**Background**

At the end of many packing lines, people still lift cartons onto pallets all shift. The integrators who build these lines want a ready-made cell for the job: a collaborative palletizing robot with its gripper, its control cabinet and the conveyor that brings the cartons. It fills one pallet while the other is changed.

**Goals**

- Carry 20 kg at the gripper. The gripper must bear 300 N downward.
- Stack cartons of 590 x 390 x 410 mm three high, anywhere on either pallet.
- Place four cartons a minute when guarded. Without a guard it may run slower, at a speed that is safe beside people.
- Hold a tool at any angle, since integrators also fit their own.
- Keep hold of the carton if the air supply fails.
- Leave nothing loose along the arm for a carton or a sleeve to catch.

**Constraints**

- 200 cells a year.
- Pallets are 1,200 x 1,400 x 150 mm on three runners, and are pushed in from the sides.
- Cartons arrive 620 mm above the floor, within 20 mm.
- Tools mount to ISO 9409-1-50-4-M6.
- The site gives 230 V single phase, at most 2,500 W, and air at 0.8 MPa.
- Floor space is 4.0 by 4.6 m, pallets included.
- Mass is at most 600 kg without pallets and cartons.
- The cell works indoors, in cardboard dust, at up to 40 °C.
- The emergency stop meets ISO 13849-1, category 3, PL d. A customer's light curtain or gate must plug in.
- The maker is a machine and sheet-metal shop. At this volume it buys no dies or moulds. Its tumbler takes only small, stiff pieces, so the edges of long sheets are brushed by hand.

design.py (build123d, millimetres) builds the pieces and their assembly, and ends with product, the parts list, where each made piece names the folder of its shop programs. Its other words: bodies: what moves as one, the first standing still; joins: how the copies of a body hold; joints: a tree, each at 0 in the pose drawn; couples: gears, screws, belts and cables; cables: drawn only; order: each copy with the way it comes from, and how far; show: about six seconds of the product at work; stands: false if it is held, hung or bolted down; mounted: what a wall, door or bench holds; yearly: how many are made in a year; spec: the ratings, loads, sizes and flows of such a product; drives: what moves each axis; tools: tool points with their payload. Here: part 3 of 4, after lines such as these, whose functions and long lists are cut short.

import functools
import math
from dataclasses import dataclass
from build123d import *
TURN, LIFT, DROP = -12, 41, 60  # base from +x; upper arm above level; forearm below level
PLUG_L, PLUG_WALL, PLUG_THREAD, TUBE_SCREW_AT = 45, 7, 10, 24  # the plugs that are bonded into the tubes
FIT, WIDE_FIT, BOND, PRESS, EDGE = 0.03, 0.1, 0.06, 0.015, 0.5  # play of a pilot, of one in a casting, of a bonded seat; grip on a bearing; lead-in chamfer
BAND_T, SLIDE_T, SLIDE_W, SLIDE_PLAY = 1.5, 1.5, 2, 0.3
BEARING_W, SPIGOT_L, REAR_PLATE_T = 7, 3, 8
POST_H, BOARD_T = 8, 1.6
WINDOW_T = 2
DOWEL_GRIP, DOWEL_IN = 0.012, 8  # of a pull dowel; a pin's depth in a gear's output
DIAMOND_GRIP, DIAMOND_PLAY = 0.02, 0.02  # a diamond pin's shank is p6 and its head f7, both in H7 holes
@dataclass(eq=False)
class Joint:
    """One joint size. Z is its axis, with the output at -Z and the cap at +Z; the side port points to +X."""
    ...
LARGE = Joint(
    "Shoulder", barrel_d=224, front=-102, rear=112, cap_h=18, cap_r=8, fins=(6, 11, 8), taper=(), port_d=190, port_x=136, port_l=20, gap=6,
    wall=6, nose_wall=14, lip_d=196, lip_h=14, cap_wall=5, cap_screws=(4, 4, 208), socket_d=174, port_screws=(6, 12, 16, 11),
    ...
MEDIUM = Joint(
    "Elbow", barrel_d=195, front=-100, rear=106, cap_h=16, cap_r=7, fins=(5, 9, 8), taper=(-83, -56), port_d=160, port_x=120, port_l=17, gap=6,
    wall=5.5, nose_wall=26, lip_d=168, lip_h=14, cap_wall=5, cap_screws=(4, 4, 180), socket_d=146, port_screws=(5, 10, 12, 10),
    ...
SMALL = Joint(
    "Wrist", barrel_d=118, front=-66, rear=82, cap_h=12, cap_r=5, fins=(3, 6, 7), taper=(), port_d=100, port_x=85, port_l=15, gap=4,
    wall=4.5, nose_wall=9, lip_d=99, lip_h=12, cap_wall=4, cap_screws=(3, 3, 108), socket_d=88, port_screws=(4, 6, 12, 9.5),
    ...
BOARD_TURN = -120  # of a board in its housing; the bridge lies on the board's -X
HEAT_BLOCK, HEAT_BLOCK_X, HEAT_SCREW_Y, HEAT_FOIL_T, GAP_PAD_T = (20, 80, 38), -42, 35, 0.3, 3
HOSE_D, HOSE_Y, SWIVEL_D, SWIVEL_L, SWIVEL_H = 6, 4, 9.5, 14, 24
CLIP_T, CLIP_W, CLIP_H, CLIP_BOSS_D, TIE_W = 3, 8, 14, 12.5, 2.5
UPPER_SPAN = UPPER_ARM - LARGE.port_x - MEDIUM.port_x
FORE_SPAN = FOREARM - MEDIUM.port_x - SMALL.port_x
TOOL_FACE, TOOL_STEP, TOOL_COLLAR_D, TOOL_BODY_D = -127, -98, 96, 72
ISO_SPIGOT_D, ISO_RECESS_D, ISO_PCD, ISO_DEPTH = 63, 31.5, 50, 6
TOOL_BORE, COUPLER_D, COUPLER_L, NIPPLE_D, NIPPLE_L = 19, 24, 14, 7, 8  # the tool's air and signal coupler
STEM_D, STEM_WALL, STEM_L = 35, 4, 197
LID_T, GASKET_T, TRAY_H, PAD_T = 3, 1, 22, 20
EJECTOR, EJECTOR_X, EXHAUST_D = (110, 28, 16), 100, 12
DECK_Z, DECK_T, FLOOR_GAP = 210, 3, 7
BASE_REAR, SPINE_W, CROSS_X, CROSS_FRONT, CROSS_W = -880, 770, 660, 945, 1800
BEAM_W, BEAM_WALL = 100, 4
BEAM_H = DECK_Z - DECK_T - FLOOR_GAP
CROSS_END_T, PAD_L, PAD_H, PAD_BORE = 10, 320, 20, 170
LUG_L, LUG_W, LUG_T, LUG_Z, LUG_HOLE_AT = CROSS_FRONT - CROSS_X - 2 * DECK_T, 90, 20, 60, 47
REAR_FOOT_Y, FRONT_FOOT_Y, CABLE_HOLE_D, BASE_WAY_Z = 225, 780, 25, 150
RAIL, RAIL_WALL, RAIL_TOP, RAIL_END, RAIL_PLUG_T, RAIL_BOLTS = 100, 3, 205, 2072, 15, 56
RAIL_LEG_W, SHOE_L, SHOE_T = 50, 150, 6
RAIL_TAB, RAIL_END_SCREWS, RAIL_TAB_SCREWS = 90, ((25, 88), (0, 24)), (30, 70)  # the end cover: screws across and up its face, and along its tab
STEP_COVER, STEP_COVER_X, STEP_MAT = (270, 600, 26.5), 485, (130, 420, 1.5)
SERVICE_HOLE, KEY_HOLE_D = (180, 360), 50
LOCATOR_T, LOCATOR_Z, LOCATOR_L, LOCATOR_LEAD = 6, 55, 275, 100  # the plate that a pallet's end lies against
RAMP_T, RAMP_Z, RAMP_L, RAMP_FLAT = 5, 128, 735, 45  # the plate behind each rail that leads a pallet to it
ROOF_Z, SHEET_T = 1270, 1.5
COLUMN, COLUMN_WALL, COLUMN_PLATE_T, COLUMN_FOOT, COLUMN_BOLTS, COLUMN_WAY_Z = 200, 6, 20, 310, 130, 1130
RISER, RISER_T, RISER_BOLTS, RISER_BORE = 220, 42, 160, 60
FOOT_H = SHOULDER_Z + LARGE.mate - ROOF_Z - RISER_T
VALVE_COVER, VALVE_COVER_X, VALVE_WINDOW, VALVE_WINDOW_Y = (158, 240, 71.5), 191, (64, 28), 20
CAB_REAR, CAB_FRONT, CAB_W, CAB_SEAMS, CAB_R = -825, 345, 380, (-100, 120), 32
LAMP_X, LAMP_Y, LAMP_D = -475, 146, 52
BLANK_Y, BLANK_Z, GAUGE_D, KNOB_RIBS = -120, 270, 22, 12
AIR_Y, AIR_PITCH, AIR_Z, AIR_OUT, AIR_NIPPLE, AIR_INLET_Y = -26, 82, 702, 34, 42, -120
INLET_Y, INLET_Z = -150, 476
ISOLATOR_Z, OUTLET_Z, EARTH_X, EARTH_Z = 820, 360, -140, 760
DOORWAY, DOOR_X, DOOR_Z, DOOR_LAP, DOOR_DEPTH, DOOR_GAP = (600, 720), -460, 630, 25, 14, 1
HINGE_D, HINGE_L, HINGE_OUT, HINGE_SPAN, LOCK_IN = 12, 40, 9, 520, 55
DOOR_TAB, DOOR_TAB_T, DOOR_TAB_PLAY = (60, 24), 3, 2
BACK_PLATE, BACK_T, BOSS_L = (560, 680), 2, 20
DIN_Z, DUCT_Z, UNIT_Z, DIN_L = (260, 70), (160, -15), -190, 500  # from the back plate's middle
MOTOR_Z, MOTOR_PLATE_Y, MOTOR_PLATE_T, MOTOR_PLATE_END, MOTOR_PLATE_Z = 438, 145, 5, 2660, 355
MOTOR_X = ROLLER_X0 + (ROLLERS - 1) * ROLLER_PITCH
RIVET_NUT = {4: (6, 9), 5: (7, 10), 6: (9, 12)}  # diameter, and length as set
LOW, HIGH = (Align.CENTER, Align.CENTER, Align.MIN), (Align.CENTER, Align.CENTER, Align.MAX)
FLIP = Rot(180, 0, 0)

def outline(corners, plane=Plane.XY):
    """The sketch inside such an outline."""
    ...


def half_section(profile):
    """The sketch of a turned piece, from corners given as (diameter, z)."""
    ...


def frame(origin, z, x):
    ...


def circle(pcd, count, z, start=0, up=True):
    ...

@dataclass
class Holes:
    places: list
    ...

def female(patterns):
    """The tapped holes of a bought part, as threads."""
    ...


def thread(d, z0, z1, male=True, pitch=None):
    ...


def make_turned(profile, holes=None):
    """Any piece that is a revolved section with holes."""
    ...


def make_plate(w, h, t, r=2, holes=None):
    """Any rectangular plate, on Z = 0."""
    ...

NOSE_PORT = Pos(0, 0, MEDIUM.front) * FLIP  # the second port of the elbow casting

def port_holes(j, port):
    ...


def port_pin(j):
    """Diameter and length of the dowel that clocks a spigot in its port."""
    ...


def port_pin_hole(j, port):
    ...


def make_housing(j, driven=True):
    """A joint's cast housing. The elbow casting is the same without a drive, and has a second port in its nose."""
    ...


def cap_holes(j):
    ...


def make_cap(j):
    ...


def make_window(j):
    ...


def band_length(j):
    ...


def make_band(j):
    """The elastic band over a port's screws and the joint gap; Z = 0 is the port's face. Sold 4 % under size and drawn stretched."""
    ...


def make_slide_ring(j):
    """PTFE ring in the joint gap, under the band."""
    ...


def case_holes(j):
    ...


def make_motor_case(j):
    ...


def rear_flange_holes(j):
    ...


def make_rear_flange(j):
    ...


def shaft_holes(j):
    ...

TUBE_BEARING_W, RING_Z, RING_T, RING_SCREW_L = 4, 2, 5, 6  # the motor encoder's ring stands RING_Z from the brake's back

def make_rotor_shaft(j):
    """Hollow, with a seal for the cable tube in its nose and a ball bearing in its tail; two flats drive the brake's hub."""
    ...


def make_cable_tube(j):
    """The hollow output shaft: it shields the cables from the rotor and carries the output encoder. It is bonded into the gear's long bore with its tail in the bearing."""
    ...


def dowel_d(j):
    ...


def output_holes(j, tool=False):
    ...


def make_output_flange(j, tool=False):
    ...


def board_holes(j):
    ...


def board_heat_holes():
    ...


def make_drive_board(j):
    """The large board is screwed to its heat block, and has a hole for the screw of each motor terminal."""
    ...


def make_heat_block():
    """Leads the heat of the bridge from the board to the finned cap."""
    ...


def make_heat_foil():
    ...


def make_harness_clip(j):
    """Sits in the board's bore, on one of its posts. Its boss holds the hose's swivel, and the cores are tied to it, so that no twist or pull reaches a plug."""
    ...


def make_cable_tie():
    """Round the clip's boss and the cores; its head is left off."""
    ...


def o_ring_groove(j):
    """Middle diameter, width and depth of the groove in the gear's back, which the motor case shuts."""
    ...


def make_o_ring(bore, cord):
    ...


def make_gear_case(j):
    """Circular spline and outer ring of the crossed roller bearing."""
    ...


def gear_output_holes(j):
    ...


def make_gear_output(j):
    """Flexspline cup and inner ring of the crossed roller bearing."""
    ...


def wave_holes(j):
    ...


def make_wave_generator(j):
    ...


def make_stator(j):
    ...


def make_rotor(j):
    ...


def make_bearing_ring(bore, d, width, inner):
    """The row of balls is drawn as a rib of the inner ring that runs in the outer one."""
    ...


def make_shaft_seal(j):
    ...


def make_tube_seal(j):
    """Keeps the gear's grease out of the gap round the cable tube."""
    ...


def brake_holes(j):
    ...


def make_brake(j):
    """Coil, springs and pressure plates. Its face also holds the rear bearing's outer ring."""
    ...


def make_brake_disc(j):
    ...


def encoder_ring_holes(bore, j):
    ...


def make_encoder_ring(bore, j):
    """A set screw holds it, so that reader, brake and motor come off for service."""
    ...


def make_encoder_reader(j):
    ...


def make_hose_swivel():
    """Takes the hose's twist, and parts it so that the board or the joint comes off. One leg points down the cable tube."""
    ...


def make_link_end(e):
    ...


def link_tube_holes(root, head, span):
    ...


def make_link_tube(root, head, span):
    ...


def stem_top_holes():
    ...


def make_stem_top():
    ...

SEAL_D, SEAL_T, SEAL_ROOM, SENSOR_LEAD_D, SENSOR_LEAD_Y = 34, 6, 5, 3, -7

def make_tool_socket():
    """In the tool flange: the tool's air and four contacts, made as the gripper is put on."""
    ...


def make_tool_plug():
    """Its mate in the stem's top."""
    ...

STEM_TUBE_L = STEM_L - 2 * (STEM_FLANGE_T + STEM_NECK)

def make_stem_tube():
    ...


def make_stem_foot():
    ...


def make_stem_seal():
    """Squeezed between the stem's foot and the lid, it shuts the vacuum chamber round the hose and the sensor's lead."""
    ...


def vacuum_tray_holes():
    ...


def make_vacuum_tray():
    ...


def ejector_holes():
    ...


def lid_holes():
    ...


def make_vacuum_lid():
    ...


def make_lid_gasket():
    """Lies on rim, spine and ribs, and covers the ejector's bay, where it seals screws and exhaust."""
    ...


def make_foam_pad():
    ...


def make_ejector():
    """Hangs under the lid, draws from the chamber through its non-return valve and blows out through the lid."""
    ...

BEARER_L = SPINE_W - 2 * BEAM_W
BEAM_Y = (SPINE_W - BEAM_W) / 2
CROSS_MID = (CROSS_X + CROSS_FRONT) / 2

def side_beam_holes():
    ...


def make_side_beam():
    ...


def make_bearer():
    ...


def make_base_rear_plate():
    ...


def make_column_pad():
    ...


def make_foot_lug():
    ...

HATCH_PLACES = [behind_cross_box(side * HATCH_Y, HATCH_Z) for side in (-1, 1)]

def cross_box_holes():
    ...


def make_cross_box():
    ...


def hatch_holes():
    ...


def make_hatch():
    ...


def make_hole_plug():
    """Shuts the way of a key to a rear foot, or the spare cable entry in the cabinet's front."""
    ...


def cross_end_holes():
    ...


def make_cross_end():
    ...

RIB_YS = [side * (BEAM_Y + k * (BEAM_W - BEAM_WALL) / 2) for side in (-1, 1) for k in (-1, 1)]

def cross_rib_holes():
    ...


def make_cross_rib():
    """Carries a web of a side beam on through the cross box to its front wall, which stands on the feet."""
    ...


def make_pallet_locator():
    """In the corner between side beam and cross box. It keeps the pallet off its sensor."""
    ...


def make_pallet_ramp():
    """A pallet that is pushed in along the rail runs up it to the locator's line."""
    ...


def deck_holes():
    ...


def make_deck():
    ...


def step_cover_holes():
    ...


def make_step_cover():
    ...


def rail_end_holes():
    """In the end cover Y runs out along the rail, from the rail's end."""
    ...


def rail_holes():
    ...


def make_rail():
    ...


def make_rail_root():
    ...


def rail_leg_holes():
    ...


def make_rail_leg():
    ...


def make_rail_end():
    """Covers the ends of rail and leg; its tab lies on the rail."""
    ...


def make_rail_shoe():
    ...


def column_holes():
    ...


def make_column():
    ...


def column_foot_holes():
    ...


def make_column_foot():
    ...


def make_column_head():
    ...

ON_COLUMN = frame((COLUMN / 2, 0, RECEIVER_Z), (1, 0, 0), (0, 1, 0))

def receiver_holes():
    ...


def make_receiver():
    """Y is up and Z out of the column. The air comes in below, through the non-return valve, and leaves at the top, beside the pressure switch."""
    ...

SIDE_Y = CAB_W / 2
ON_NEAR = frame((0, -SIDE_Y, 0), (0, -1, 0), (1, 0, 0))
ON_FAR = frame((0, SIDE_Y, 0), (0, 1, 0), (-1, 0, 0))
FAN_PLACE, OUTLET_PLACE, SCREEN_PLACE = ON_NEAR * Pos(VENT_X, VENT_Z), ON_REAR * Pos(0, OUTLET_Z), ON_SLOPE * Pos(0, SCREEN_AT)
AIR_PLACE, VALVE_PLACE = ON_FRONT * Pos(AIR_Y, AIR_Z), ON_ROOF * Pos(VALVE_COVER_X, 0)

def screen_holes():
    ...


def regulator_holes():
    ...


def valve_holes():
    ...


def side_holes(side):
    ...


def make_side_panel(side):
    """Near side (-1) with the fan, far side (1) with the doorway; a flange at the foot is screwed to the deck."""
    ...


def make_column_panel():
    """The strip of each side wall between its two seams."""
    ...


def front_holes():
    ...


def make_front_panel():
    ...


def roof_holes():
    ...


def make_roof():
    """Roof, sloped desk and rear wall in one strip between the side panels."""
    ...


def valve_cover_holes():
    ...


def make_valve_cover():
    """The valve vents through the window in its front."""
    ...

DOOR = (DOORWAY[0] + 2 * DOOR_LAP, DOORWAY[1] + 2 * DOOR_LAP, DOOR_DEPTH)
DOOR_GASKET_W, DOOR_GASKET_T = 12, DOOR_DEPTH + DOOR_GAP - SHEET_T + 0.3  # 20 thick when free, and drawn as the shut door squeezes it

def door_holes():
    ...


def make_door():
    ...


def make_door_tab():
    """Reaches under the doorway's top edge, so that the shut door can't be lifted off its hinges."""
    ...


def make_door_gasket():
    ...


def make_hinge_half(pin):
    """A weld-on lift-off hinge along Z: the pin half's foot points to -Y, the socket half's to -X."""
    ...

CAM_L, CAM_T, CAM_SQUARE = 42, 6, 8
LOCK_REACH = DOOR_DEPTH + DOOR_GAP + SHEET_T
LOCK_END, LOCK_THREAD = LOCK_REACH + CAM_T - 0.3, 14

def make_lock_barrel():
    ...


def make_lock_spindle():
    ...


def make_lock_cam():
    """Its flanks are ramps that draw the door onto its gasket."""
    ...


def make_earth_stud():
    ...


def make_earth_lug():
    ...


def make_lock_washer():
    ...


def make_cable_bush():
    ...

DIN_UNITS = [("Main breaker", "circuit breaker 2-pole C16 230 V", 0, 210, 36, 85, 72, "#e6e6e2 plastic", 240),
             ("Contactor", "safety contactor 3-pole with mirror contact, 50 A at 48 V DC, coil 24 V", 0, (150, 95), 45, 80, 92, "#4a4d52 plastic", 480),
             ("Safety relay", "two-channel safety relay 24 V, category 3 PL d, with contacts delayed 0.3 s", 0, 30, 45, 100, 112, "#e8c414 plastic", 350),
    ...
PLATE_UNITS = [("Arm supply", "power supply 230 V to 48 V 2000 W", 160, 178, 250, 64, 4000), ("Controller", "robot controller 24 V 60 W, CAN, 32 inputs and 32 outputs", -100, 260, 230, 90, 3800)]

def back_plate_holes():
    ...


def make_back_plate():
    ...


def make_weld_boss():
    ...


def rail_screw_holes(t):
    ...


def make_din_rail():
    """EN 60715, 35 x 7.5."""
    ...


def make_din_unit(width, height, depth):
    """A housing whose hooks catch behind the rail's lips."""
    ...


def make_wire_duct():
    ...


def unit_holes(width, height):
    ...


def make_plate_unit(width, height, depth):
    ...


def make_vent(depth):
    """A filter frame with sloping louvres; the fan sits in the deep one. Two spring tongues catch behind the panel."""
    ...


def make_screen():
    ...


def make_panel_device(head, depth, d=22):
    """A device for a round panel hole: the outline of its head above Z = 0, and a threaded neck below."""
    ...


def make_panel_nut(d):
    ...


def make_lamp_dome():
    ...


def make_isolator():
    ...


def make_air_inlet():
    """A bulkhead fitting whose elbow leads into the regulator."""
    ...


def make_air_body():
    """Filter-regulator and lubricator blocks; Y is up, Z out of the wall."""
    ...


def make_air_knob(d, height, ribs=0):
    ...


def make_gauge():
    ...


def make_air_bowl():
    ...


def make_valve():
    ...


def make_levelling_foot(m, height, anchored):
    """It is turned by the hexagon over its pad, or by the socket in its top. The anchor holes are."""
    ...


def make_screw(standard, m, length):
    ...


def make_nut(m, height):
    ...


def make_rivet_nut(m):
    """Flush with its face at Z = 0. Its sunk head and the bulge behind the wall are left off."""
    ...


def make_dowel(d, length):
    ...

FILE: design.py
def make_diamond_pin(d, shank, head):
    """The round shank lies below Z = 0. The head is relieved to two lands on +-Y, so it clocks a piece and leaves it free along X."""
    r, land = (d - DIAMOND_PLAY) / 2, d / 8
    with BuildPart() as piece:
        revolve(half_section([(0, 0), (2 * r, 0), (2 * r, head, 0.1 * d), (0, head)]), Axis.Z)
        extrude(outline([(0.7 * r, 0), (land, r), (-land, r), (-0.7 * r, 0), (-land, -r), (land, -r)]), head, dir=(0, 0, 1), mode=Mode.INTERSECT)
        revolve(half_section([(0, -shank), (d + DIAMOND_GRIP, -shank, 0.1 * d), (d + DIAMOND_GRIP, 0), (0, 0)]), Axis.Z)
    return piece.part


def make_pull_dowel(d, length):
    """Ground to m6. The thread that draws it is left plain."""
    return make_turned([(0, -length), (d + DOWEL_GRIP, -length, 0.1 * d), (d + DOWEL_GRIP, 0, 0.1 * d), (0.6 * d, 0), (0.6 * d, -d), (0, -d)])


def make_post(m, height, stud):
    """A hexagon spacer, tapped at the top, with a stud below."""
    depth = min(height - 1.5, 2.4 * m)
    with BuildPart() as piece:
        with BuildSketch():
            RegularPolygon(0.8 * m + (0.35 if m == 3 else 0), 6, major_radius=False)
        extrude(amount=height)
        Cylinder(m / 2, stud, align=HIGH)
        with Locations((0, 0, height)):
            Cylinder(m / 2, depth, align=HIGH, mode=Mode.SUBTRACT)
    return piece.part


# ================================================================ the parts list, and the aids that fill it
ALU, STEEL, SHEET_STEEL = "aluminium 6061-T6", "mild steel S235", "steel DC01"
SILVER, BLACK, WHITE, GREY, GREEN = "aluminium", "#1b1b1b paint", "#e6e6e2 paint", "#cfd0cc paint", "#86dc6e paint"
X, Y, Z = Vector(1, 0, 0), Vector(0, 1, 0), Vector(0, 0, 1)
PIECES, MAKERS, PLACES, BODIES = {}, {}, {}, {"frame": []}
JOINS, JOINTS, COUPLES, DRIVES, CABLES, ANCHORED = [], [], [], [], [], []


def made(name, material, finish, *maker, **more):
    PIECES[name], MAKERS[name] = {"folder": name.lower().replace(" ", "_"), "material": material, "finish": finish, **more}, maker
    return name


def bought(name, what, *maker, **more):
    PIECES[name], MAKERS[name] = {"bought": what, **more}, maker
    return name


def put(piece, place, body="frame"):
    """Adds a copy of a piece, and gives its name."""
    PLACES.setdefault(piece, []).append(place)
    BODIES.setdefault(body, []).append(name := f"{piece}-{len(PLACES[piece])}")
    return name


def copies(piece):
    make, *sizes = MAKERS[piece]
    shape = make(*sizes)
    return [place * shape for place in PLACES[piece]]


def join(how, first, *others):
    JOINS.extend([first, other, how] for other in others)


def point(place, x=0, y=0, z=0):
    return (place * Pos(x, y, z)).position


def out_of(place):
    return point(place, z=1) - place.position


def listed(vector):
    return [round(v, 6) for v in vector]


def step(what, way=None, travel=0):
    return {"put": [what] if isinstance(what, str) else list(what), **({"from": listed(way), "travel": travel} if way else {})}


def group(name, steps, way=None, travel=0):
    return [{"group": name, "steps": steps}, step("@" + name, way, travel)]


def screws(standard, m, length, holes, on, body="frame"):
    """Puts a screw into each hole of a pattern; gives the steps that drive them."""
    kind = {"ISO4762": "Cap screw", "ISO7380": "Button screw", "ISO10642": "Countersunk screw", "ISO4026": "Set screw"}[standard]
    piece = bought(f"{kind} M{m}x{length}", f"{standard} M{m}x{length}", make_screw, standard, m, length)
    places, sunk, ways = (holes.places, holes.bore[1] if holes.bore else 0, {}) if isinstance(holes, Holes) else (holes, 0, {})
    for place in places:
        ways.setdefault(tuple(listed(out_of(on * place))), []).append(put(piece, on * place * Pos(0, 0, -sunk), body))
    return [step(names, Vector(way), length + sunk + 3) for way, names in ways.items()]


def rivet_nuts(m, holes, on, wall):
    """Sets a rivet nut into each hole of a thin wall; gives the steps."""
    length = RIVET_NUT[m][1]
    piece = bought(f"Rivet nut M{m}", f"knurled blind rivet nut M{m}, small sunk head", make_rivet_nut, m, material="steel", finish="zinc steel", threads=[thread(m, -3, -length, male=False)])
    names = [put(piece, on * place) for place in holes.places]
    join("crimp", wall, *names)
    return [step(names, out_of(on * holes.places[0]), length + 3)]


def lock_washer():
    return bought("Lock washer", "serrated lock washer 6.4", make_lock_washer, material="steel", finish="zinc steel")


def earth_point(place, wall, body="frame"):
    """A welded stud that the coat leaves bare, with lug, lock washer and nut; gives the steps."""
    stud = put(bought("Earth stud", "earth weld stud M6 x 16", make_earth_stud, material=STEEL, finish="copper", threads=[thread(6, 1.5, 16)]), place, body)
    join("weld", wall, stud)
    stack = ((bought("Earth lug", "earth ring lug for M6, 4 mm2", make_earth_lug, material="copper", finish="zinc steel"), 1.5), (lock_washer(), 2.5), (bought("Nut M6", "ISO4032 M6", make_nut, 6, 5.2), 3.2))
    return [step(name, out_of(place), 20) for name in (stud, *(put(piece, place * Pos(0, 0, z), body) for piece, z in stack))]


def dowel(d, length):
    return bought(f"Dowel {d}x{length}", f"ISO2338 {d}x{length}", make_dowel, d, length)


def diamond_pin(d, shank, head):
    """It is pressed in with its lands square to the line from the pilot or the round dowel."""
    what = f"hardened diamond locating pin {d} x {shank + head}, shank p6 x {shank}, head f7"
    return bought(f"Diamond pin {d}x{shank + head}", what, make_diamond_pin, d, shank, head, material="steel", finish="steel")


def post(m, height, stud):
    threads = [thread(m, height, height - min(height - 1.5, 2.4 * m), male=False), thread(m, 0, -stud)]
    return bought(f"Spacer M{m}x{height}", f"hexagon spacer M{m} x {height}, male-female", make_post, m, height, stud, material="steel", finish="zinc steel", threads=threads)


def hinge(name, on, moves, place, limits=None, **more):
    JOINTS.append({"name": name, "type": "hinge", "on": on, "moves": moves, "at": listed(place.position), "axis": listed(out_of(place)), **({"range": limits} if limits else {}), **more})


def panel_device(name, what, place, t=SHEET_T, body="frame", d=22, depth=40, head=(), maker=None, top=None, **more):
    """Puts a device into a round panel hole, with its nut behind; gives the steps."""
    piece = bought(name, what, *(maker or (make_panel_device, list(head), depth, d)), threads=[thread(d, 0, -12, pitch=1)], **more)
    nut = bought(f"Panel nut M{d}", f"panel nut M{d} x 1", make_panel_nut, d, material="brass", finish="chrome", threads=[thread(d, 0, 4, male=False, pitch=1)])
    parts = [put(piece, place, body), *([put(*top)] if top else [])]
    return [step(parts, out_of(place), depth + 5), step(put(nut, place * Pos(0, 0, -t - 4), body), -out_of(place), depth + 2)]


def cable(d, finish, corners):
    """A cable along (body, point) corners, each rounded to three diameters."""
    points, through = [Vector(p) for _, p in corners], []
    ways = [(b - a).normalized() for a, b in zip(points, points[1:])]
    for k, ((body, _), p) in enumerate(zip(corners, points)):
        before, after = ways[max(k - 1, 0)], ways[min(k, len(ways) - 1)]
        leg = 3.02 * d * math.tan(math.radians(before.get_angle(after)) / 2)
        marks = [(p - before * leg, before), (p + after * leg, after)] if leg > 1 else [(p, after)]
        through += [[body, listed(at), listed(way)] for at, way in marks if not through or (at - Vector(through[-1][1])).length > 1.5]
    CABLES.append({"d": d, "finish": finish, "through": through})


def fixed(*points):
    return [("frame", p) for p in points]


# Each stud's lug points along its -X
EARTHS = {"cabinet": frame((EARTH_X, SHEET_T - SIDE_Y, EARTH_Z), Y, X), "column": frame((-COLUMN / 2, -60, EARTH_Z + 100), -X, Z),
          "door": frame((DOOR_X + DOORWAY[0] / 2 - 40, SIDE_Y + DOOR_GAP + DOOR_DEPTH - SHEET_T, EARTH_Z), -Y, Z), "conveyor": frame((MOTOR_X - 100, MOTOR_PLATE_Y, MOTOR_Z - 40), -Y, -Z)}


# ================================================================ base, column and rails
def levelling_foot(m, place, height, nut_z, anchored=False):
    """Puts a foot and its lock nut; gives their names."""
    foot = bought(f"Levelling foot M{m}", f"levelling foot M{m}, 80 mm pad{' with two anchor holes' if anchored else ''}", make_levelling_foot, m, height, anchored,
                  material="stainless steel 304", finish="stainless steel", grams=1100, threads=[thread(m, 34, height)])
    return put(foot, place), put(bought(f"Thin nut M{m}", f"ISO4035 M{m}", make_nut, m, m / 2), place * Pos(0, 0, nut_z))


def covered(name, pan, place, holes, spacer):
    """Puts a sheet cover on two spacers; gives the spacers' step and the steps from there on."""
    height = MAKERS[spacer][2]
    posts = [put(spacer, place * p * Pos(0, 0, -SHEET_T - height)) for p in holes.places]
    return step(posts, out_of(place), 30), [step(put(pan, place), out_of(place), height + 10), *screws("ISO7380", 5, 10, holes, place)]


def bushes(holes, on, wall):
    """Lines a wall's cable holes."""
    piece = bought("Cable bush", f"push-in cable bush {CABLE_HOLE_D}", make_cable_bush, material="rubber EPDM", finish="black rubber")
    names = [put(piece, on * place) for place in holes.places]
    join("press", wall, *names)
    return [step(name, out_of(on * place), 15) for name, place in zip(names, holes.places)]

def build_base():
    mid_z, rear = FLOOR_GAP + BEAM_H / 2, BASE_REAR + DECK_T
    black = lambda name, *maker: made(name, STEEL, BLACK, *maker)
    beams = [put(black("Side beam", make_side_beam), frame((rear, side * BEAM_Y, mid_z), X, Y)) for side in (-1, 1)]
    bearer_xs = (rear + LUG_L + BEAM_W / 2, -(PAD_L + BEAM_W) / 2, (PAD_L + BEAM_W) / 2)
    bearers = [put(black("Bearer", make_bearer), frame((x, -BEARER_L / 2, mid_z), Y, -X)) for x in bearer_xs]
    pad = put(black("Column pad", make_column_pad), Pos(0, 0, DECK_Z - DECK_T - PAD_H))
    plate = put(black("Base rear plate", make_base_rear_plate), frame((BASE_REAR, 0, mid_z), X, Y))
    box = put(black("Cross box", make_cross_box), Pos())
    end_places = [frame((CROSS_MID, y, mid_z), -Y, X) for y in (CROSS_END_T - CROSS_W / 2, CROSS_W / 2)]
    ends = [put(black("Cross box end", make_cross_end), place) for place in end_places]
    lug_places = [Pos(rear + LUG_L / 2, side * REAR_FOOT_Y, LUG_Z) * Rot(0, 0, 180) for side in (-1, 1)] + [Pos(CROSS_MID, side * FRONT_FOOT_Y, LUG_Z) for side in (-1, 1)]
    lugs = [put(black("Foot lug", make_foot_lug), place) for place in lug_places]
    rib_places = [frame((CROSS_MID, y + DECK_T / 2, mid_z), -Y, X) for y in RIB_YS]
    ribs = [put(black("Cross box rib", make_cross_rib), place) for place in rib_places]
    locators = [put(black("Pallet locator", make_pallet_locator), frame((CROSS_X, side * SPINE_W / 2, LOCATOR_Z), Z * side, X)) for side in (-1, 1)]
    for beam, locator in zip(beams, locators):  # MAG fillet welds throughout
        join("weld", beam, *bearers, plate, box, locator)
    join("weld", pad, *bearers[1:])
    join("weld", plate, *lugs[:2])
    join("weld", bearers[0], *lugs[:2])
    join("weld", box, *ends, *ribs, *lugs[2:], *locators)
    steps = [step(beams[0]), step(bearers, Z, 220), step(beams[1], Y, 50), step(pad, Z, 40), step(plate, -X, 30), step(lugs[:2], Z, 170), step(box, X, 50),
             step([*ribs, *ends], -Z, 220), step(lugs[2:], -Z, 90), step(locators, Z, 170)]
    for k, place in enumerate(lug_places):  # set and locked from above, through the deck's plugs and the hand holes
        foot, nut = levelling_foot(20, place * Pos(LUG_L / 2 - LUG_HOLE_AT, 0, -LUG_Z), LUG_Z + LUG_T + 25, LUG_Z + LUG_T)
        steps += [step(foot, -Z, LUG_Z + LUG_T + 30), step(nut, Z, 140) if k < 2 else {"put": [nut], "path": [[0, 0, 35], [-LUG_L, 0, 0]]}]
    for beam, place in zip(beams, PLACES["Side beam"]):
        steps += rivet_nuts(6, side_beam_holes()["deck"], place, beam)
    steps += rivet_nuts(5, cross_box_holes()["hatches"], Pos(), box)
    steps += bushes(cross_box_holes()["cables"], Pos(), box)
    for rib, place in zip(ribs, rib_places):
        steps += bushes(cross_rib_holes()["cables"], place, rib)
    for place in cross_box_holes()["sensors"].places:
        steps += panel_device("Pallet sensor", "diffuse photoelectric sensor M18, 24 V PNP", place, DECK_T, d=18, depth=45, head=[(24, 0), (24, 4), (17, 4), (17, 12)], finish="black plastic", grams=45)
    for side, end_place in zip((-1, 1), end_places):
        x, z, grey = CROSS_FRONT - RAIL / 2, RAIL_TOP - RAIL / 2, lambda name, *maker: made(name, ALU, GREY, *maker)
        root = put(grey("Rail root", make_rail_root), frame((x, side * CROSS_W / 2, z), Y * side, X))
        outward = Rot(0, 0, 90 - 90 * side)
        rail_place, leg_place = frame((x, side * (CROSS_W / 2 + RAIL_PLUG_T), z), Y * side, -X * side), Pos(x, side * (RAIL_END - RAIL_LEG_W / 2), SHOE_T) * outward
        rail, leg = put(grey("Rail", make_rail), rail_place), put(grey("Rail leg", make_rail_leg), leg_place)
        end = put(made("Rail end", "aluminium 5052-H32", GREY, make_rail_end), cover_place := Pos(x, side * RAIL_END) * outward)
        shoe = put(grey("Rail shoe", make_rail_shoe), Pos(CROSS_FRONT - SHOE_L / 2, side * (RAIL_END - RAIL_LEG_W / 2), 0))
        ramp = put(grey("Pallet ramp", make_pallet_ramp), frame((CROSS_FRONT - RAIL, side * (CROSS_W / 2 + RAIL_PLUG_T), RAMP_Z), Z * side, X))
        join("weld", rail, root, leg, ramp)  # TIG
        join("weld", leg, shoe)
        ANCHORED.append(shoe)
        parts = [step(rail), step(root, -Y * side, 30), step(leg, -Z, 30), step(shoe, -Z, 30), step(ramp, -X, 30),
                 *rivet_nuts(6, rail_holes()["cover"], rail_place, rail), *rivet_nuts(6, rail_leg_holes()["cover"], leg_place, leg), step(end, Y * side, RAIL_TAB + 10)]
        for holes in rail_end_holes().values():
            parts += screws("ISO7380", 6, 16, holes, cover_place)
        steps += group(rail.lower(), parts, Y * side, 50)
        inside = Pos() if side > 0 else Pos(0, 0, -CROSS_END_T) * FLIP
        steps += screws("ISO4762", 10, 25, [p * inside for p in cross_end_holes()["rail"].places], end_place)
    for place in HATCH_PLACES:
        steps += [step(put(made("Hatch", SHEET_STEEL, BLACK, make_hatch), place), -X, 20), *screws("ISO7380", 5, 12, hatch_holes()["screws"], place)]
    on_deck, holes = Pos(0, 0, DECK_Z - DECK_T), deck_holes()
    deck = put(black("Deck", make_deck), on_deck)
    plugs = [put(bought("Hole plug", f"push-in plug {KEY_HOLE_D}", make_hole_plug, material="rubber EPDM", finish="black rubber"), on_deck * p) for p in holes["feet"].places]
    join("press", deck, *plugs)
    steps += [step(deck, Z, 30), *screws("ISO7380", 6, 16, holes["beams"], on_deck), *rivet_nuts(6, holes["cabinet"], on_deck, deck), *rivet_nuts(5, holes["cover"], on_deck, deck),
              *bushes(holes["cables"], on_deck, deck), step(plugs, Z, 15)]
    foot = put(black("Column foot", make_column_foot), Pos(0, 0, DECK_Z))
    column = put(black("Column", make_column), Pos(0, 0, DECK_Z + COLUMN_PLATE_T))
    head = put(black("Column head", make_column_head), Pos(0, 0, ROOF_Z - COLUMN_PLATE_T))
    join("weld", column, foot, head)
    steps += group("column", [step(foot), step(column, Z, 30), step(head, Z, 30)], Z, 50)
    steps += bushes(column_holes()["cables"], Pos(0, 0, DECK_Z + COLUMN_PLATE_T), column) + earth_point(EARTHS["column"], column)
    steps += screws("ISO4762", 16, 40, column_foot_holes()["bolts"], Pos(0, 0, DECK_Z))
    receiver = bought("Air receiver", "aluminium air receiver 8 l, 1 MPa, with non-return valve and PNP pressure switch 24 V", make_receiver, finish="aluminium", grams=2800)
    return steps + [step(put(receiver, ON_COLUMN), X, 30), *screws("ISO4762", 5, 10, receiver_holes()["screws"], ON_COLUMN)]


# ================================================================ cabinet
BACK_PLACE = frame((DOOR_X, -SIDE_Y + SHEET_T + BOSS_L, DOOR_Z), Y, -X)
ON_BACK = BACK_PLACE * Pos(0, 0, BACK_T)
DOOR_PLACE = ON_FAR * Pos(-DOOR_X, DOOR_Z, DOOR_DEPTH + DOOR_GAP)
BUTTONS = (("Start button", "green"), ("Pause button", "yellow"), ("Reset button", "blue"), ("Brake release button", "black"))
UNITS = {}  # on the back plate: x, y, width, height, depth


def build_back_plate():
    plate = put(made("Back plate", "galvanised steel DX51D", "zinc steel", make_back_plate), BACK_PLACE)
    steps = [step(plate), *rivet_nuts(4, back_plate_holes()["units"], BACK_PLACE, plate)]
    rail = bought("Mounting rail", "mounting rail EN 60715, 35 x 7.5 x 500", make_din_rail, material="steel", finish="zinc steel")
    duct = bought("Wire duct", "slotted wire duct 30 x 50 x 500", make_wire_duct, material="PVC", finish="grey plastic")
    rails = [put(rail, ON_BACK * Pos(0, y)) for y in DIN_Z]
    steps.append(step([*rails, *[put(duct, ON_BACK * Pos(0, y)) for y in DUCT_Z]], Y, 30))
    for t, rows in ((1, DIN_Z), (2, DUCT_Z)):
        steps += screws("ISO7380", 4, 12, [Pos(0, y) * p for y in rows for p in rail_screw_holes(t)["screws"].places], ON_BACK)
    for name, what, row, xs, width, height, depth, finish, grams in DIN_UNITS:
        for x in xs if isinstance(xs, tuple) else (xs,):
            unit = put(bought(name, what, make_din_unit, width, height, depth, finish=finish, grams=grams), ON_BACK * Pos(x, DIN_Z[row]))
            UNITS[unit] = (x, DIN_Z[row], width, height, depth)
            join("snap", unit, rails[row])
            steps.append(step(unit, Y, 30))
    for name, what, x, width, height, depth, grams in PLATE_UNITS:
        unit = put(bought(name, what, make_plate_unit, width, height, depth, finish="aluminium", grams=grams), ON_BACK * Pos(x, UNIT_Z))
        UNITS[unit] = (x, UNIT_Z, width, height, depth)
        steps += [step(unit, Y, 30), *screws("ISO7380", 4, 12, unit_holes(width, height)["screws"], ON_BACK * Pos(x, UNIT_Z))]
    return group("back plate", steps, Y, 450) + screws("ISO4762", 6, 12, back_plate_holes()["bosses"], BACK_PLACE)


def build_door(hinge_places):
    lock_place, lock = DOOR_PLACE * door_holes()["lock"].places[0], "quarter-turn cabinet lock, 8 mm square key"
    door = put(made("Door", SHEET_STEEL, WHITE, make_door), DOOR_PLACE, "door")
    sockets = [put(bought("Hinge socket", "weld-on lift-off hinge 12 x 80, socket", make_hinge_half, False, material=STEEL, finish=WHITE), place, "door") for place in hinge_places]
    gasket = put(bought("Door gasket", f"self-adhesive soft foam strip {DOOR_GASKET_W} x 20", make_door_gasket, material="foam", finish="black rubber"), DOOR_PLACE * Pos(0, 0, -SHEET_T - DOOR_GASKET_T), "door")
    tab = put(made("Door tab", STEEL, WHITE, make_door_tab), DOOR_PLACE * frame((0, DOORWAY[1] / 2 - DOOR_TAB_PLAY, -SHEET_T - DOOR_TAB[1] / 2), -Y, X), "door")
    join("weld", door, *sockets, tab)
    join("glue", door, gasket)
    spindle = bought("Lock spindle", lock, make_lock_spindle, material="zinc", finish="chrome", threads=[thread(6, -LOCK_END, LOCK_THREAD - LOCK_END, male=False)])
    steps = [step(door), step(sockets, X, 30), step(tab, -Y, 30), *earth_point(EARTHS["door"], door, "door"), step(gasket, -Y, 30),
             *panel_device("Lock barrel", lock, lock_place, body="door", depth=LOCK_END, maker=(make_lock_barrel,), top=(spindle, lock_place, "lock"), material="zinc", finish="chrome")]
    cam_place = lock_place * Pos(0, 0, -LOCK_REACH) * FLIP
    cam = put(bought("Lock cam", "ramped cam for a quarter-turn lock", make_lock_cam, material="steel", finish="zinc steel"), cam_place, "lock")
    hinge("door", "frame", "door", hinge_places[0] * FLIP, [0, 180], after={"lock": 90}, lifts_off=True, holds_by="hand")
    hinge("lock", "door", "lock", lock_place, [0, 90], holds_by=[cam, "Far side panel-1"])
    inside = [step(cam), step(put(lock_washer(), cam_place * Pos(0, 0, CAM_T), "lock")), *screws("ISO4762", 6, 12, [Pos(0, 0, CAM_T + 0.7)], cam_place, "lock")]
    through_outlet = [[0, -cam_place.position.Y + 20, 0], [0, 0, OUTLET_Z - DOOR_Z], [-200, 0, 0]]
    hung_open = {"put": ["@door"], "turn": {"at": listed(hinge_places[0].position), "axis": listed(-Z), "angle": 90}, "path": [[0, 0, 27], [0, 60, 0]]}
    return [{"group": "door", "steps": steps}, hung_open, *({"put": s["put"], "path": through_outlet} for s in inside)]


def build_cabinet():
    white = lambda name, *maker: put(made(name, SHEET_STEEL, WHITE, *maker), Pos())
    roof, near, far, front = white("Roof", make_roof), white("Near side panel", make_side_panel, -1), white("Far side panel", make_side_panel, 1), white("Front panel", make_front_panel)
    boss = bought("Weld boss", "weld boss M6 x 20", make_weld_boss, material=STEEL, finish=WHITE, threads=[thread(6, 0, BOSS_L, male=False)])
    bosses = [put(boss, BACK_PLACE * p * Pos(0, 0, -BACK_T - BOSS_L)) for p in back_plate_holes()["bosses"].places]
    hinge_places = [Pos(DOOR_X + DOOR[0] / 2 + HINGE_D / 2 + 1, SIDE_Y + HINGE_OUT, DOOR_Z + side * HINGE_SPAN / 2) for side in (-1, 1)]
    pins = [put(bought("Hinge pin", "weld-on lift-off hinge 12 x 80, pin", make_hinge_half, True, material=STEEL, finish=WHITE), place) for place in hinge_places]
    strips = [put(made("Column panel", SHEET_STEEL, WHITE, make_column_panel), on * Pos(way * sum(CAB_SEAMS) / 2, (DECK_Z + ROOF_Z) / 2)) for on, way in ((ON_NEAR, 1), (ON_FAR, -1))]
    join("weld", roof, near, far, *strips, front)  # TIG, stitched and dressed
    join("weld", near, strips[0], *bosses)
    join("weld", far, strips[1], *pins)
    join("weld", front, *strips)
    shell = [step(near), step(bosses, Y, 30), *earth_point(EARTHS["cabinet"], near), step(roof, Y, 30), step(far, Y, 30), step(strips[0], -Y, 30), step(strips[1], Y, 30), step(front, X, 260), step(pins, Y, 30)]
    shell += rivet_nuts(4, roof_holes()["valve"], Pos(), roof) + rivet_nuts(5, roof_holes()["posts"], Pos(), roof) + rivet_nuts(5, front_holes()["regulator"], Pos(), front)
    screen = bought("Touch screen", "touch screen 10 inch, 24 V 12 W", make_screen, finish="black plastic", grams=1100, threads=female(screen_holes()))
    valve = bought("Air valve", "solenoid valve 3/2, G1/4, 24 V 3 W, bistable", make_valve, finish="aluminium", grams=260)
    shell += [step(put(screen, SCREEN_PLACE), out_of(SCREEN_PLACE), 70), *screws("ISO7380", 4, 6, roof_holes()["screen"], Pos()),
              step(put(valve, VALVE_PLACE), Z, 70), *screws("ISO4762", 4, 55, valve_holes()["screws"], VALVE_PLACE)]
    shell += bushes(roof_holes()["hoses"], Pos(), roof)
    air, up, axis_z = "filter-regulator and lubricator G1/4, 0.8 MPa", lambda x, y, way: AIR_PLACE * frame((x, y, AIR_OUT - 3), Y * way, X), 34
    unit = [put(bought("Regulator body", air, make_air_body, finish="#1535d0 paint", grams=520), AIR_PLACE),
            put(bought("Regulator knob", air, make_air_knob, 44, 54, KNOB_RIBS, finish="black plastic", grams=40), up(0, axis_z, 1)),
            put(bought("Regulator gauge", air, make_gauge, finish="white plastic", grams=15), AIR_PLACE * Pos(0, 0, 2 * AIR_OUT - 6)),
            put(bought("Lubricator knob", air, make_air_knob, 16, 16, finish="black plastic", grams=5), up(AIR_PITCH, axis_z, 1)),
            *[put(bought("Air bowl", air, make_air_bowl, finish="clear", material="PC", grams=50), up(x, -axis_z, -1)) for x in (0, AIR_PITCH)],
            put(bought("Bowl drain", air, make_air_knob, 17, 20, finish="black plastic", grams=8), up(0, -axis_z - 98, -1))]
    shell += [step(unit, X, 40), *screws("ISO7380", 5, 12, regulator_holes()["screws"], AIR_PLACE)]
    shell += panel_device("Air elbow", "bulkhead elbow M22 x 1 for 8 mm hose", front_holes()["air"].places[0], depth=26, maker=(make_air_inlet,), finish="chrome", grams=90)
    blank = put(bought("Blanking plug", f"push-in plug {KEY_HOLE_D}, white", make_hole_plug, material="rubber EPDM", finish="#e6e6e2 rubber"), front_holes()["spare"].places[0])
    join("press", front, blank)
    shell.append(step(blank, X, 15))
    for place in front_holes()["plugs"].places:
        shell += panel_device("Bulkhead coupling", "bulkhead coupling M22 with dust cap, for air or signals", place, depth=24, finish="stainless steel", grams=70,
                              head=[(32, 0), (32, 7), (22, 7), (22, 26), (28, 26), (28, 42, 2), (15, 42), (15, 60, 2)])
    for place in roof_holes()["lamps"].places:
        lamp = "dome signal lamp 24 V 2 W"
        dome = bought("Lamp dome", lamp, make_lamp_dome, finish="white plastic", grams=20)
        shell += panel_device("Lamp base", lamp, place, depth=22, head=[(LAMP_D, 0), (LAMP_D, 26)], top=(dome, place * Pos(0, 0, 26)), finish="black plastic", grams=50)
    *buttons, stop = roof_holes()["buttons"].places
    for (name, colour), place in zip(BUTTONS, buttons):
        shell += panel_device(name, f"push button 22 mm, {colour}, 24 V", place, head=[(29, 0), (29, 7, 1), (22, 7), (22, 11, 1)], finish=f"{colour} plastic", grams=35)
    shell += panel_device("Emergency stop", "emergency stop button 22 mm, two break contacts, 24 V", stop, head=[(30, 0), (30, 16), (40, 16), (40, 30, -7)], finish="red plastic", grams=70)
    isolator, inlet = roof_holes()["mains"].places
    shell += panel_device("Isolator", "main switch 2-pole 230 V 25 A", isolator, depth=55, maker=(make_isolator,), finish="red plastic", grams=180)
    plug, nut = panel_device("Mains inlet", "mains inlet connector 230 V 20 A with earth", inlet, depth=24, head=[(32, 0), (32, 8), (26, 8), (26, 36, 3)], finish="grey plastic", grams=60)
    shell += [plug, {"put": nut["put"], "path": [[50, 0, 0], [0, -INLET_Y, 0], [0, 0, DECK_Z - INLET_Z - 30]]}]
    posts, cover = covered("valve", made("Valve cover", SHEET_STEEL, BLACK, make_valve_cover), VALVE_PLACE * Pos(0, 0, VALVE_COVER[2]), valve_cover_holes()["posts"], post(5, 70, 10))
    shell += [posts, *cover]
    steps = group("cabinet", shell, Z, ROOF_Z - DECK_Z + 20)
    for side in (-1, 1):
        steps += screws("ISO4762", 6, 16, side_holes(side)["deck"], Pos())
    posts, cover = covered("step", made("Service cover", "stainless steel 304", "stainless steel", make_step_cover), Pos(STEP_COVER_X, 0, DECK_Z + STEP_COVER[2]), step_cover_holes()["posts"], post(5, 25, 10))
    mat = bought("Tread mat", f"self-adhesive rubber mat {STEP_MAT[0]} x {STEP_MAT[1]} x {STEP_MAT[2]}", make_plate, *STEP_MAT, material="rubber", finish="#55554f rubber")
    join("glue", mat := put(mat, Pos(STEP_COVER_X, 0, DECK_Z + STEP_COVER[2])), "Service cover-1")
    steps += [posts, *cover, step(mat, Z, 15)] + build_back_plate() + build_door(hinge_places)
    for name, what, depth, grams, place, panel in (("Filter fan", "filter fan 24 V 10 W, 180 mm", 60, 600, FAN_PLACE, near), ("Outlet filter", "outlet filter 180 mm", 20, 200, OUTLET_PLACE, roof)):
        join("snap", vent := put(bought(name, what, make_vent, depth, finish="#d8d7c8 plastic", material="ABS", grams=grams), place), panel)
        steps.append(step(vent, out_of(place), depth + 10))
    return steps


# ================================================================ arm: where each housing and each output stands
L, M, S = LARGE, MEDIUM, SMALL
FOOT_PLACE = Pos(0, 0, ROOF_Z + RISER_T)
FOOT_PORT = FOOT_PLACE * Pos(0, 0, FOOT_H)
OUT1 = FOOT_PORT * Pos(0, 0, -L.mate)
HOUSING1 = OUT1 * Rot(0, 0, 90 + TURN)
OUT2 = HOUSING1 * L.port * Pos(0, 0, -L.mate)
HOUSING2 = OUT2 * Rot(0, 0, 90 - LIFT)
HOUSING3 = HOUSING2 * L.port * Pos(0, 0, UPPER_SPAN) * FLIP * M.port.inverse()
OUT3 = HOUSING3 * Rot(0, 0, LIFT + DROP - 180)
ELBOW = OUT3 * Pos(0, 0, M.mate) * NOSE_PORT.inverse()
HOUSING4 = ELBOW * M.port * Pos(0, 0, FORE_SPAN) * FLIP * S.port.inverse()
OUT4 = HOUSING4 * Rot(0, 0, DROP)
HOUSING5 = OUT4 * Pos(0, 0, S.mate) * S.port.inverse()
OUT5 = HOUSING5 * Rot(0, 0, 90)
HOUSING6 = OUT5 * Pos(0, 0, S.mate) * S.port.inverse()
OUT6 = HOUSING6 * Rot(0, 0, 180 - TURN)
LID_Z = TOOL_FACE - STEM_L - LID_T
TRAY_Z = LID_Z - GASKET_T - TRAY_H
EJECTOR_PORT_Z = LID_Z - GASKET_T - EJECTOR[2] + 5
TOOL_POINT = point(OUT6, z=TRAY_Z - PAD_T)


@dataclass
class RobotAxis:
    name: str
    size: Joint
    housing: Location
    housing_body: str
    output: Location
    output_body: str
    limits: list  # from the pose as drawn
    carried: bool = False  # the housing rides on the link that the axis moves


AXES = [RobotAxis("base", L, HOUSING1, "shoulder", OUT1, "frame", [-360 - TURN, 360 - TURN], True),
        RobotAxis("shoulder", L, HOUSING2, "upper arm", OUT2, "shoulder", [-175 - (90 - LIFT), 175 - (90 - LIFT)], True),
        RobotAxis("elbow", M, HOUSING3, "upper arm", OUT3, "forearm", [-160 - LIFT - DROP, 160 - LIFT - DROP]),
        RobotAxis("wrist 1", S, HOUSING4, "forearm", OUT4, "inner wrist", [-360, 360]),
        RobotAxis("wrist 2", S, HOUSING5, "inner wrist", OUT5, "outer wrist", [-360, 360]),
        RobotAxis("wrist 3", S, HOUSING6, "outer wrist", OUT6, "tool", [-360, 360])]


def encoder_ring(name, what, bore, seat_d, j, place, body):
    """Puts an encoder's ring on its seat, with its set screw; gives the steps."""
    holes = encoder_ring_holes(bore, j)
    ring = put(bought(name, what, make_encoder_ring, bore, j, material="steel", finish="blackened steel", threads=female(holes)), place, body)
    screw = holes["set screw"].places[0] * Pos(0, 0, RING_SCREW_L + (seat_d - j.ring_d - 14) / 2)
    return [step(ring, out_of(place), 30), *screws("ISO4026", 3, RING_SCREW_L, [screw], place, body)]


def build_drive(axis):
    """Gear, motor, brake and encoders of one axis; gives its steps.
    The motor is built on the press's anvil and the gear is pinned while its cup is open, so no force goes through a bearing; then the wave generator is turned into the flexspline."""
    j, h, still, moving, rotor = axis.size, axis.housing, axis.housing_body, axis.output_body, axis.name + " rotor"
    back, at, m, gear_g, motor_g, brake_g = out_of(h), lambda z: h * Pos(0, 0, z), j.small_m, *j.grams
    gear = f"strain wave reducer {j.gear}, {j.ratio}:1, hollow, {j.limits[0]} Nm average, {j.limits[1]} Nm peak, with heavy crossed roller bearing for {j.limits[2]} Nm of tilt"
    steel, rubber = dict(material="steel", finish="steel"), dict(material="rubber NBR", finish="black rubber")
    case = put(bought(f"{j.name} gear ring", gear, make_gear_case, j, grams=0.38 * gear_g, **steel), h, still)
    output = put(bought(f"{j.name} gear output", gear, make_gear_output, j, grams=0.5 * gear_g, threads=female(gear_output_holes(j)), **steel), axis.output, moving)
    wave = put(bought(f"{j.name} wave generator", gear, make_wave_generator, j, grams=0.12 * gear_g, threads=female(wave_holes(j)), **steel), h, rotor)
    shaft = put(made(f"{j.name} rotor shaft", "alloy steel 42CrMo4", "blackened steel", make_rotor_shaft, j), h, rotor)
    inner_seal = put(bought(f"{j.name} tube seal", f"single-lip seal {j.tube[0]} x {j.tube_seal[0]} x {j.tube_seal[1]}", make_tube_seal, j, **rubber), at(j.gear_end - SPIGOT_L), rotor)
    o_ring = put(bought(f"{j.name} O-ring", f"ORING {j.o_ring[0]}x{j.o_ring[1]}", make_o_ring, *j.o_ring, **rubber), at(j.gear_back - o_ring_groove(j)[2] / 2), still)
    join("press", inner_seal, shaft)
    steps = [step(shaft), step(inner_seal, -back, 15), step(wave, -back, 20), *screws("ISO4762", m, 2 * m + 4, shaft_holes(j)["wave"], h, rotor)]

    def bearing(name, d, bore, width, z, bodies):
        what = f"ball bearing {name}-2RS, {bore} x {d} x {width}"
        return [put(bought(f"Bearing {name} {ring} ring", what, make_bearing_ring, bore, d, width, ring == "inner", **steel), at(z), body) for ring, body in zip(("inner", "outer"), bodies)]

    def rotor_bearing(k, z, seat):
        inner, outer = bearing(*j.bearings[k], (j.journal_d, j.tail_d)[k], BEARING_W, z, (rotor, still))
        join("press", inner, shaft)
        join("glue", outer, seat)  # retaining compound: a press fit in aluminium would let go when warm
        return [inner, outer]

    motor = f"frameless servo motor {j.stator[0]} x {j.stator[2]} with thermistor, 48 V {j.motor[0]} W, {j.motor[1]} Nm rated, {j.motor[2]} Nm peak, {j.motor[3]} Nm/A"
    motor_case = put(made(f"{j.name} motor case", ALU, SILVER, make_motor_case, j), h, still)
    seal = put(bought(f"{j.name} shaft seal", f"radial shaft seal {j.journal_d} x {j.seal[0]} x {j.seal[1]}", make_shaft_seal, j, **rubber), at(j.seal_z), still)
    stator = put(bought(f"{j.name} stator", motor, make_stator, j, grams=0.75 * motor_g, material="steel", finish="copper"), at(j.stator_z), still)
    magnets = put(bought(f"{j.name} rotor", motor, make_rotor, j, grams=0.25 * motor_g, **steel), at(j.stator_z + 2), rotor)
    join("press", seal, motor_case)
    join("glue", stator, motor_case)
    join("glue", magnets, shaft)
    length = j.brake_end - j.gear_back + 15
    steps += group(f"{axis.name} motor case", [step(motor_case), step(seal, -back, 30)], back, length)
    steps += [step(rotor_bearing(0, j.bearing_z, motor_case), back, length), step([stator, magnets], back, length)]
    rear = put(made(f"{j.name} rear flange", ALU, SILVER, make_rear_flange, j), h, still)
    steps += [step(rear, back, 60), *screws("ISO4762", m, 2 * m + REAR_PLATE_T, rear_flange_holes(j)["case"], h, still), step(rotor_bearing(1, j.brake_z - BEARING_W, rear), back, 60)]
    pin = put(diamond_pin(dowel_d(j), DOWEL_IN, 2 * dowel_d(j) - 4), axis.output * gear_output_holes(j)["dowel"].places[0], moving)
    join("press", pin, output)
    steps = [step([case, output]), step(pin, -back, 15), step(o_ring, back, 20), *group(f"{axis.name} motor", steps, back, j.wave[1] + 10)]
    brake = f"spring-applied brake {j.brake[2]} Nm, 24 V"
    body = put(bought(f"{j.name} brake", brake, make_brake, j, grams=0.85 * brake_g, threads=female(brake_holes(j)), material="steel", finish="blackened steel"), at(j.brake_z), still)
    disc = put(bought(f"{j.name} brake disc", brake, make_brake_disc, j, grams=0.15 * brake_g, **steel), at(j.brake_z), rotor)
    steps += [step([body, disc], back, 50), *screws("ISO4762", m, 5 * round((j.brake[1] + 9) / 5), brake_holes(j)["screws"], at(j.brake_z), still),
              *encoder_ring(f"{j.name} motor encoder ring", f"magnetic encoder ring, bore {j.ring_d}, 17 bit", j.ring_d, j.ring_d - BOND, j, at(j.brake_end + RING_Z), rotor)]
    tail = bearing(*j.tube_bearing, j.tube[0], TUBE_BEARING_W, j.brake_end + RING_Z + RING_T - TUBE_BEARING_W, (moving, rotor))
    tube = put(made(f"{j.name} cable tube", "stainless steel 304", "stainless steel", make_cable_tube, j), axis.output * Pos(0, 0, j.out_z), moving)
    join("glue", tail[1], shaft)  # retaining compound; the tube slides in the inner ring
    join("glue", tube, output)
    posts = lambda z: step([put(post(3, POST_H, 6), at(z) * p, still) for p in circle(j.post_pcd, 3, 0)], back, 15)
    reader = bought(f"{j.name} encoder reader", f"dual magnetic encoder reader with battery-free turn counter, 5 V, bore {j.tube[0] + 2}", make_encoder_reader, j, material="FR4", finish="#1c5a2c plastic", grams=25)
    steps += [step(tail, back, 20), step(tube, -back, j.tube_l + 10), posts(j.brake_end), step(put(reader, at(j.reader_z), still), back, 15),
              *encoder_ring(f"{j.name} output encoder ring", f"magnetic encoder ring, bore {j.tube[0]}, absolute 19 bit", j.tube[0] + FIT, j.tube[0], j, at(j.reader_z + BOARD_T + 1), moving),
              posts(j.reader_z + BOARD_T)]
    hinge(rotor, still, rotor, at(j.bearing_z))
    COUPLES.append({"follows": rotor, "drive": axis.name, "ratio": j.ratio if axis.carried else -j.ratio, "between": [wave, output], "unit": True})
    # At top speed the motors make 46 V (wrists 45 V) between their leads, within the bus. The controller holds each to its rated watts, so a heavy move is slower.
    DRIVES.append({"joint": axis.name, "by": [stator, magnets], "rated": j.rated, "peak": j.peak, "speed": j.speed, "brake": True})
    return steps


def build_board(axis):
    """The drive board with its heat block, and the harness clip over it; gives the steps."""
    j, still, back = axis.size, axis.housing_body, out_of(axis.housing)
    level = axis.housing * Pos(0, 0, j.board_z)
    on_board = level * Rot(0, 0, BOARD_TURN)
    board = put(made(j.board, "FR4", "#1c6b32 plastic", make_drive_board, j), on_board, still)
    if j is SMALL:
        steps = [step(board, back, 50)]
    else:
        over, size, soft = lambda z: on_board * Pos(HEAT_BLOCK_X, 0, BOARD_T + z), f"{HEAT_BLOCK[0]} x {HEAT_BLOCK[1]}", dict(material="silicone", finish="grey rubber")
        foil = put(bought("Thermal foil", f"insulating thermal foil {size} x {HEAT_FOIL_T}", make_heat_foil, **soft), over(0), still)
        block = put(made("Heat block", ALU, SILVER, make_heat_block), over(HEAT_FOIL_T), still)
        pad = put(bought("Thermal pad", f"self-adhesive soft thermal gap pad {size} x {GAP_PAD_T}", make_plate, *HEAT_BLOCK[:2], GAP_PAD_T, 1, **soft), over(HEAT_FOIL_T + HEAT_BLOCK[2]), still)
        join("glue", pad, block)
        steps = group(f"{axis.name} board", [step(board), step(foil, back, 30), step(block, back, 30), *screws("ISO4762", 3, 8, board_heat_holes()["block"], on_board, still), step(pad, back, 15)], back, 50)
    clip = put(made("Small harness clip" if j is SMALL else "Large harness clip", "PA12", "white plastic", make_harness_clip, j), level, still)
    swivel = put(bought("Hose swivel", f"push-in swivel elbow for {HOSE_D} mm hose, 1 MPa", make_hose_swivel, finish="black plastic", grams=12), level * Pos(0, HOSE_Y, SWIVEL_H), still)
    tie = put(bought("Cable tie", f"cable tie {TIE_W} x 100", make_cable_tie, material="PA6", finish="black plastic"), level * Pos(0, 0, BOARD_T + CLIP_T), still)
    join("glue", swivel, clip)
    first, *others = board_holes(j)["posts"].places
    return steps + [step(clip, back, 30), *screws("ISO4762", 3, 10, [first * Pos(0, 0, CLIP_T)], level, still), *screws("ISO4762", 3, 6, others, level, still),
                    step(swivel, back, 30), {"put": [tie], "in_place": "tied"}]

def build_joint(axis):
    """One joint module: housing, drive, output flange and drive board; gives its steps. All screws of the arm are set with thread lock."""
    j, h, o, still, moving, tool = axis.size, axis.housing, axis.output, axis.housing_body, axis.output_body, axis is AXES[-1]
    back = out_of(h)
    hinge(axis.name, *((moving, still) if axis.carried else (still, moving)), h * Pos(0, 0, j.front), axis.limits)
    drive = build_drive(axis)
    steps = [step(put(made(f"{j.name} housing", "aluminium A356", SILVER, make_housing, j), h, still)), *group(f"{axis.name} drive", drive, back, j.rear - j.out_z + 10),
             *screws("ISO4762", j.gear_screws[0], j.gear_screws[3], case_holes(j)["gear"], h, still)]
    holes = output_holes(j, tool)
    flange = put(made("Tool flange" if tool else f"{j.name} output flange", "aluminium 7075-T6", SILVER, make_output_flange, j, tool), o, moving)
    slide = put(made(f"{j.name} sliding ring", "PTFE", "white plastic", make_slide_ring, j), o * Pos(0, 0, j.front - SLIDE_T - SLIDE_PLAY), moving)
    bench = [step(flange), step(slide, back, 15)]
    if tool:
        pin = put(diamond_pin(6, 6, 6), o * holes["tool dowel"].places[0], moving)
        join("press", pin, flange)
        bench.insert(1, step(pin, -back, 15))
    return steps + [*group(f"{axis.name} output", bench, -back, 30), *screws("ISO4762", j.out_screws[0], j.out_screws[3], holes["gear"], o, moving), *build_board(axis)]


def close_port(j, port, body, spigot):
    """The dowel and the radial screws of a port, and the band over them."""
    (m, _, length, _), (d, pin_l), place = j.port_screws, port_pin(j), port_pin_hole(j, port).places[0]
    pin = put(bought(f"Pull dowel {d}x{pin_l}", f"dowel with pulling thread, DIN 7979, {d} x {pin_l}", make_pull_dowel, d, pin_l, material="steel", finish="steel"), place, body)
    join("press", pin, spigot)
    steps = [step(pin, out_of(place), pin_l + 3), *screws("ISO10642", m, length, port_holes(j, Pos()), port, body)]
    band = put(bought(f"{j.name} band", f"flat silicone ring {round(0.96 * j.band_d)} x {BAND_T}, {band_length(j)} wide", make_band, j, material="silicone", finish="#dcdcda plastic"), port, body)
    return steps + [{"put": [band], "in_place": "opened"}]


def close_cap(j, housing, body):
    place = housing * Pos(0, 0, j.rear)
    cap = put(made(f"{j.name} cap", ALU, SILVER, make_cap, j), place, body)
    window = put(made(f"{j.name} window", "acrylic", "#7fd46a plastic", make_window, j), place * Pos(0, 0, j.cap_h - WINDOW_T), body)
    join("glue", window, cap)
    m = j.cap_screws[0]
    return [step(cap, out_of(place), 30), step(window, out_of(place), 15), *screws("ISO4762", m, 2 * m + 4, cap_holes(j)["screws"], place, body)]


def build_link(name, root, head, span, port, body):
    tube_place, along = port * Pos(0, 0, root.reach), out_of(port)
    tube = put(made(f"{name} tube", ALU, BLACK, make_link_tube, root, head, span), tube_place, body)
    ends = [put(made(e.name, ALU, SILVER, make_link_end, e), place, body) for e, place in ((root, port), (head, port * Pos(0, 0, span) * FLIP))]
    join("glue", tube, *ends)
    steps = [step(tube), step(ends[0], -along, PLUG_L + 10), step(ends[1], along, PLUG_L + 10), *screws("ISO10642", 4, 12, link_tube_holes(root, head, span)["screws"], tube_place, body)]
    return group(f"{body} link", steps, along, 40) + close_port(root.joint, port, body, ends[0])


def build_gripper():
    """It is built and piped on the bench, the ejector while the chamber is open, and comes off the arm by the four screws of the flange."""
    at, down = lambda z: OUT6 * Pos(0, 0, z), -Z
    black = lambda name, material, z, *maker: put(made(name, material, BLACK, *maker), at(z), "tool")
    top, foot = black("Stem top", STEEL, TOOL_FACE, make_stem_top), black("Stem foot", STEEL, TOOL_FACE - STEM_L, make_stem_foot)
    tube = black("Stem tube", STEEL, TOOL_FACE - (STEM_L + STEM_TUBE_L) / 2, make_stem_tube)
    coupler = f"blind-mate tool coupler {COUPLER_D}, air for {HOSE_D} mm hose and 4 contacts 24 V 2 A"
    socket = put(bought("Tool socket", f"{coupler}, socket", make_tool_socket, finish="black plastic", grams=12), at(TOOL_FACE + ISO_DEPTH), "tool")
    plug = put(bought("Tool plug", f"{coupler}, plug", make_tool_plug, finish="black plastic", grams=12), at(TOOL_FACE + ISO_DEPTH - 1), "tool")
    tray = black("Vacuum tray", ALU, TRAY_Z, make_vacuum_tray)
    lid = put(made("Vacuum lid", ALU, SILVER, make_vacuum_lid), at(LID_Z), "tool")
    gasket = put(made("Lid gasket", "rubber NBR", "black rubber", make_lid_gasket), at(LID_Z - LID_T), "tool")
    pad = put(made("Foam pad", "foam", "black rubber", make_foam_pad), at(TRAY_Z - PAD_T), "tool")
    ejector = bought("Ejector", "compact vacuum ejector, 0.5 MPa, 100 l/min of air, -60 kPa, with filter, non-return valve, blow-off valve 24 V and PNP vacuum switch", make_ejector,
                     finish="#2b4fa8 plastic", grams=110, threads=female(ejector_holes()))
    join("weld", tube, top, foot)  # TIG butt welds, dressed flush
    seal = put(bought("Stem seal", f"slit gland insert {SEAL_D} x {SEAL_T} with two holes", make_stem_seal, material="rubber NBR", finish="black rubber"), at(TOOL_FACE - STEM_L + SEAL_ROOM - SEAL_T), "tool")
    join("glue", socket, "Tool flange-1")
    join("glue", plug, top)
    join("glue", pad, tray)
    holes = lid_holes()
    lid_steps = [step(lid), step(gasket, down, 30), step(put(ejector, at(LID_Z - GASKET_T) * Pos(EJECTOR_X, 0), "tool"), down, 20), *screws("ISO7380", 4, 12, holes["ejector"], at(LID_Z), "tool")]
    steps = [step(tube), step(top, Z, 20), step(foot, down, 20), step(plug, Z, 25), step(seal, down, 15), *group("vacuum lid", lid_steps, down, 30), step(tray, down, 30),
             *screws("ISO4762", 6, 30, vacuum_tray_holes()["stem"], at(TRAY_Z), "tool"), *screws("ISO7380", 4, 12, holes["rim"], at(LID_Z), "tool"), step(pad, down, 20)]
    return [step(socket, down, 25), *group("gripper", steps, down, 30), *screws("ISO4762", 6, 16, stem_top_holes()["screws"], at(TOOL_FACE), "tool")]
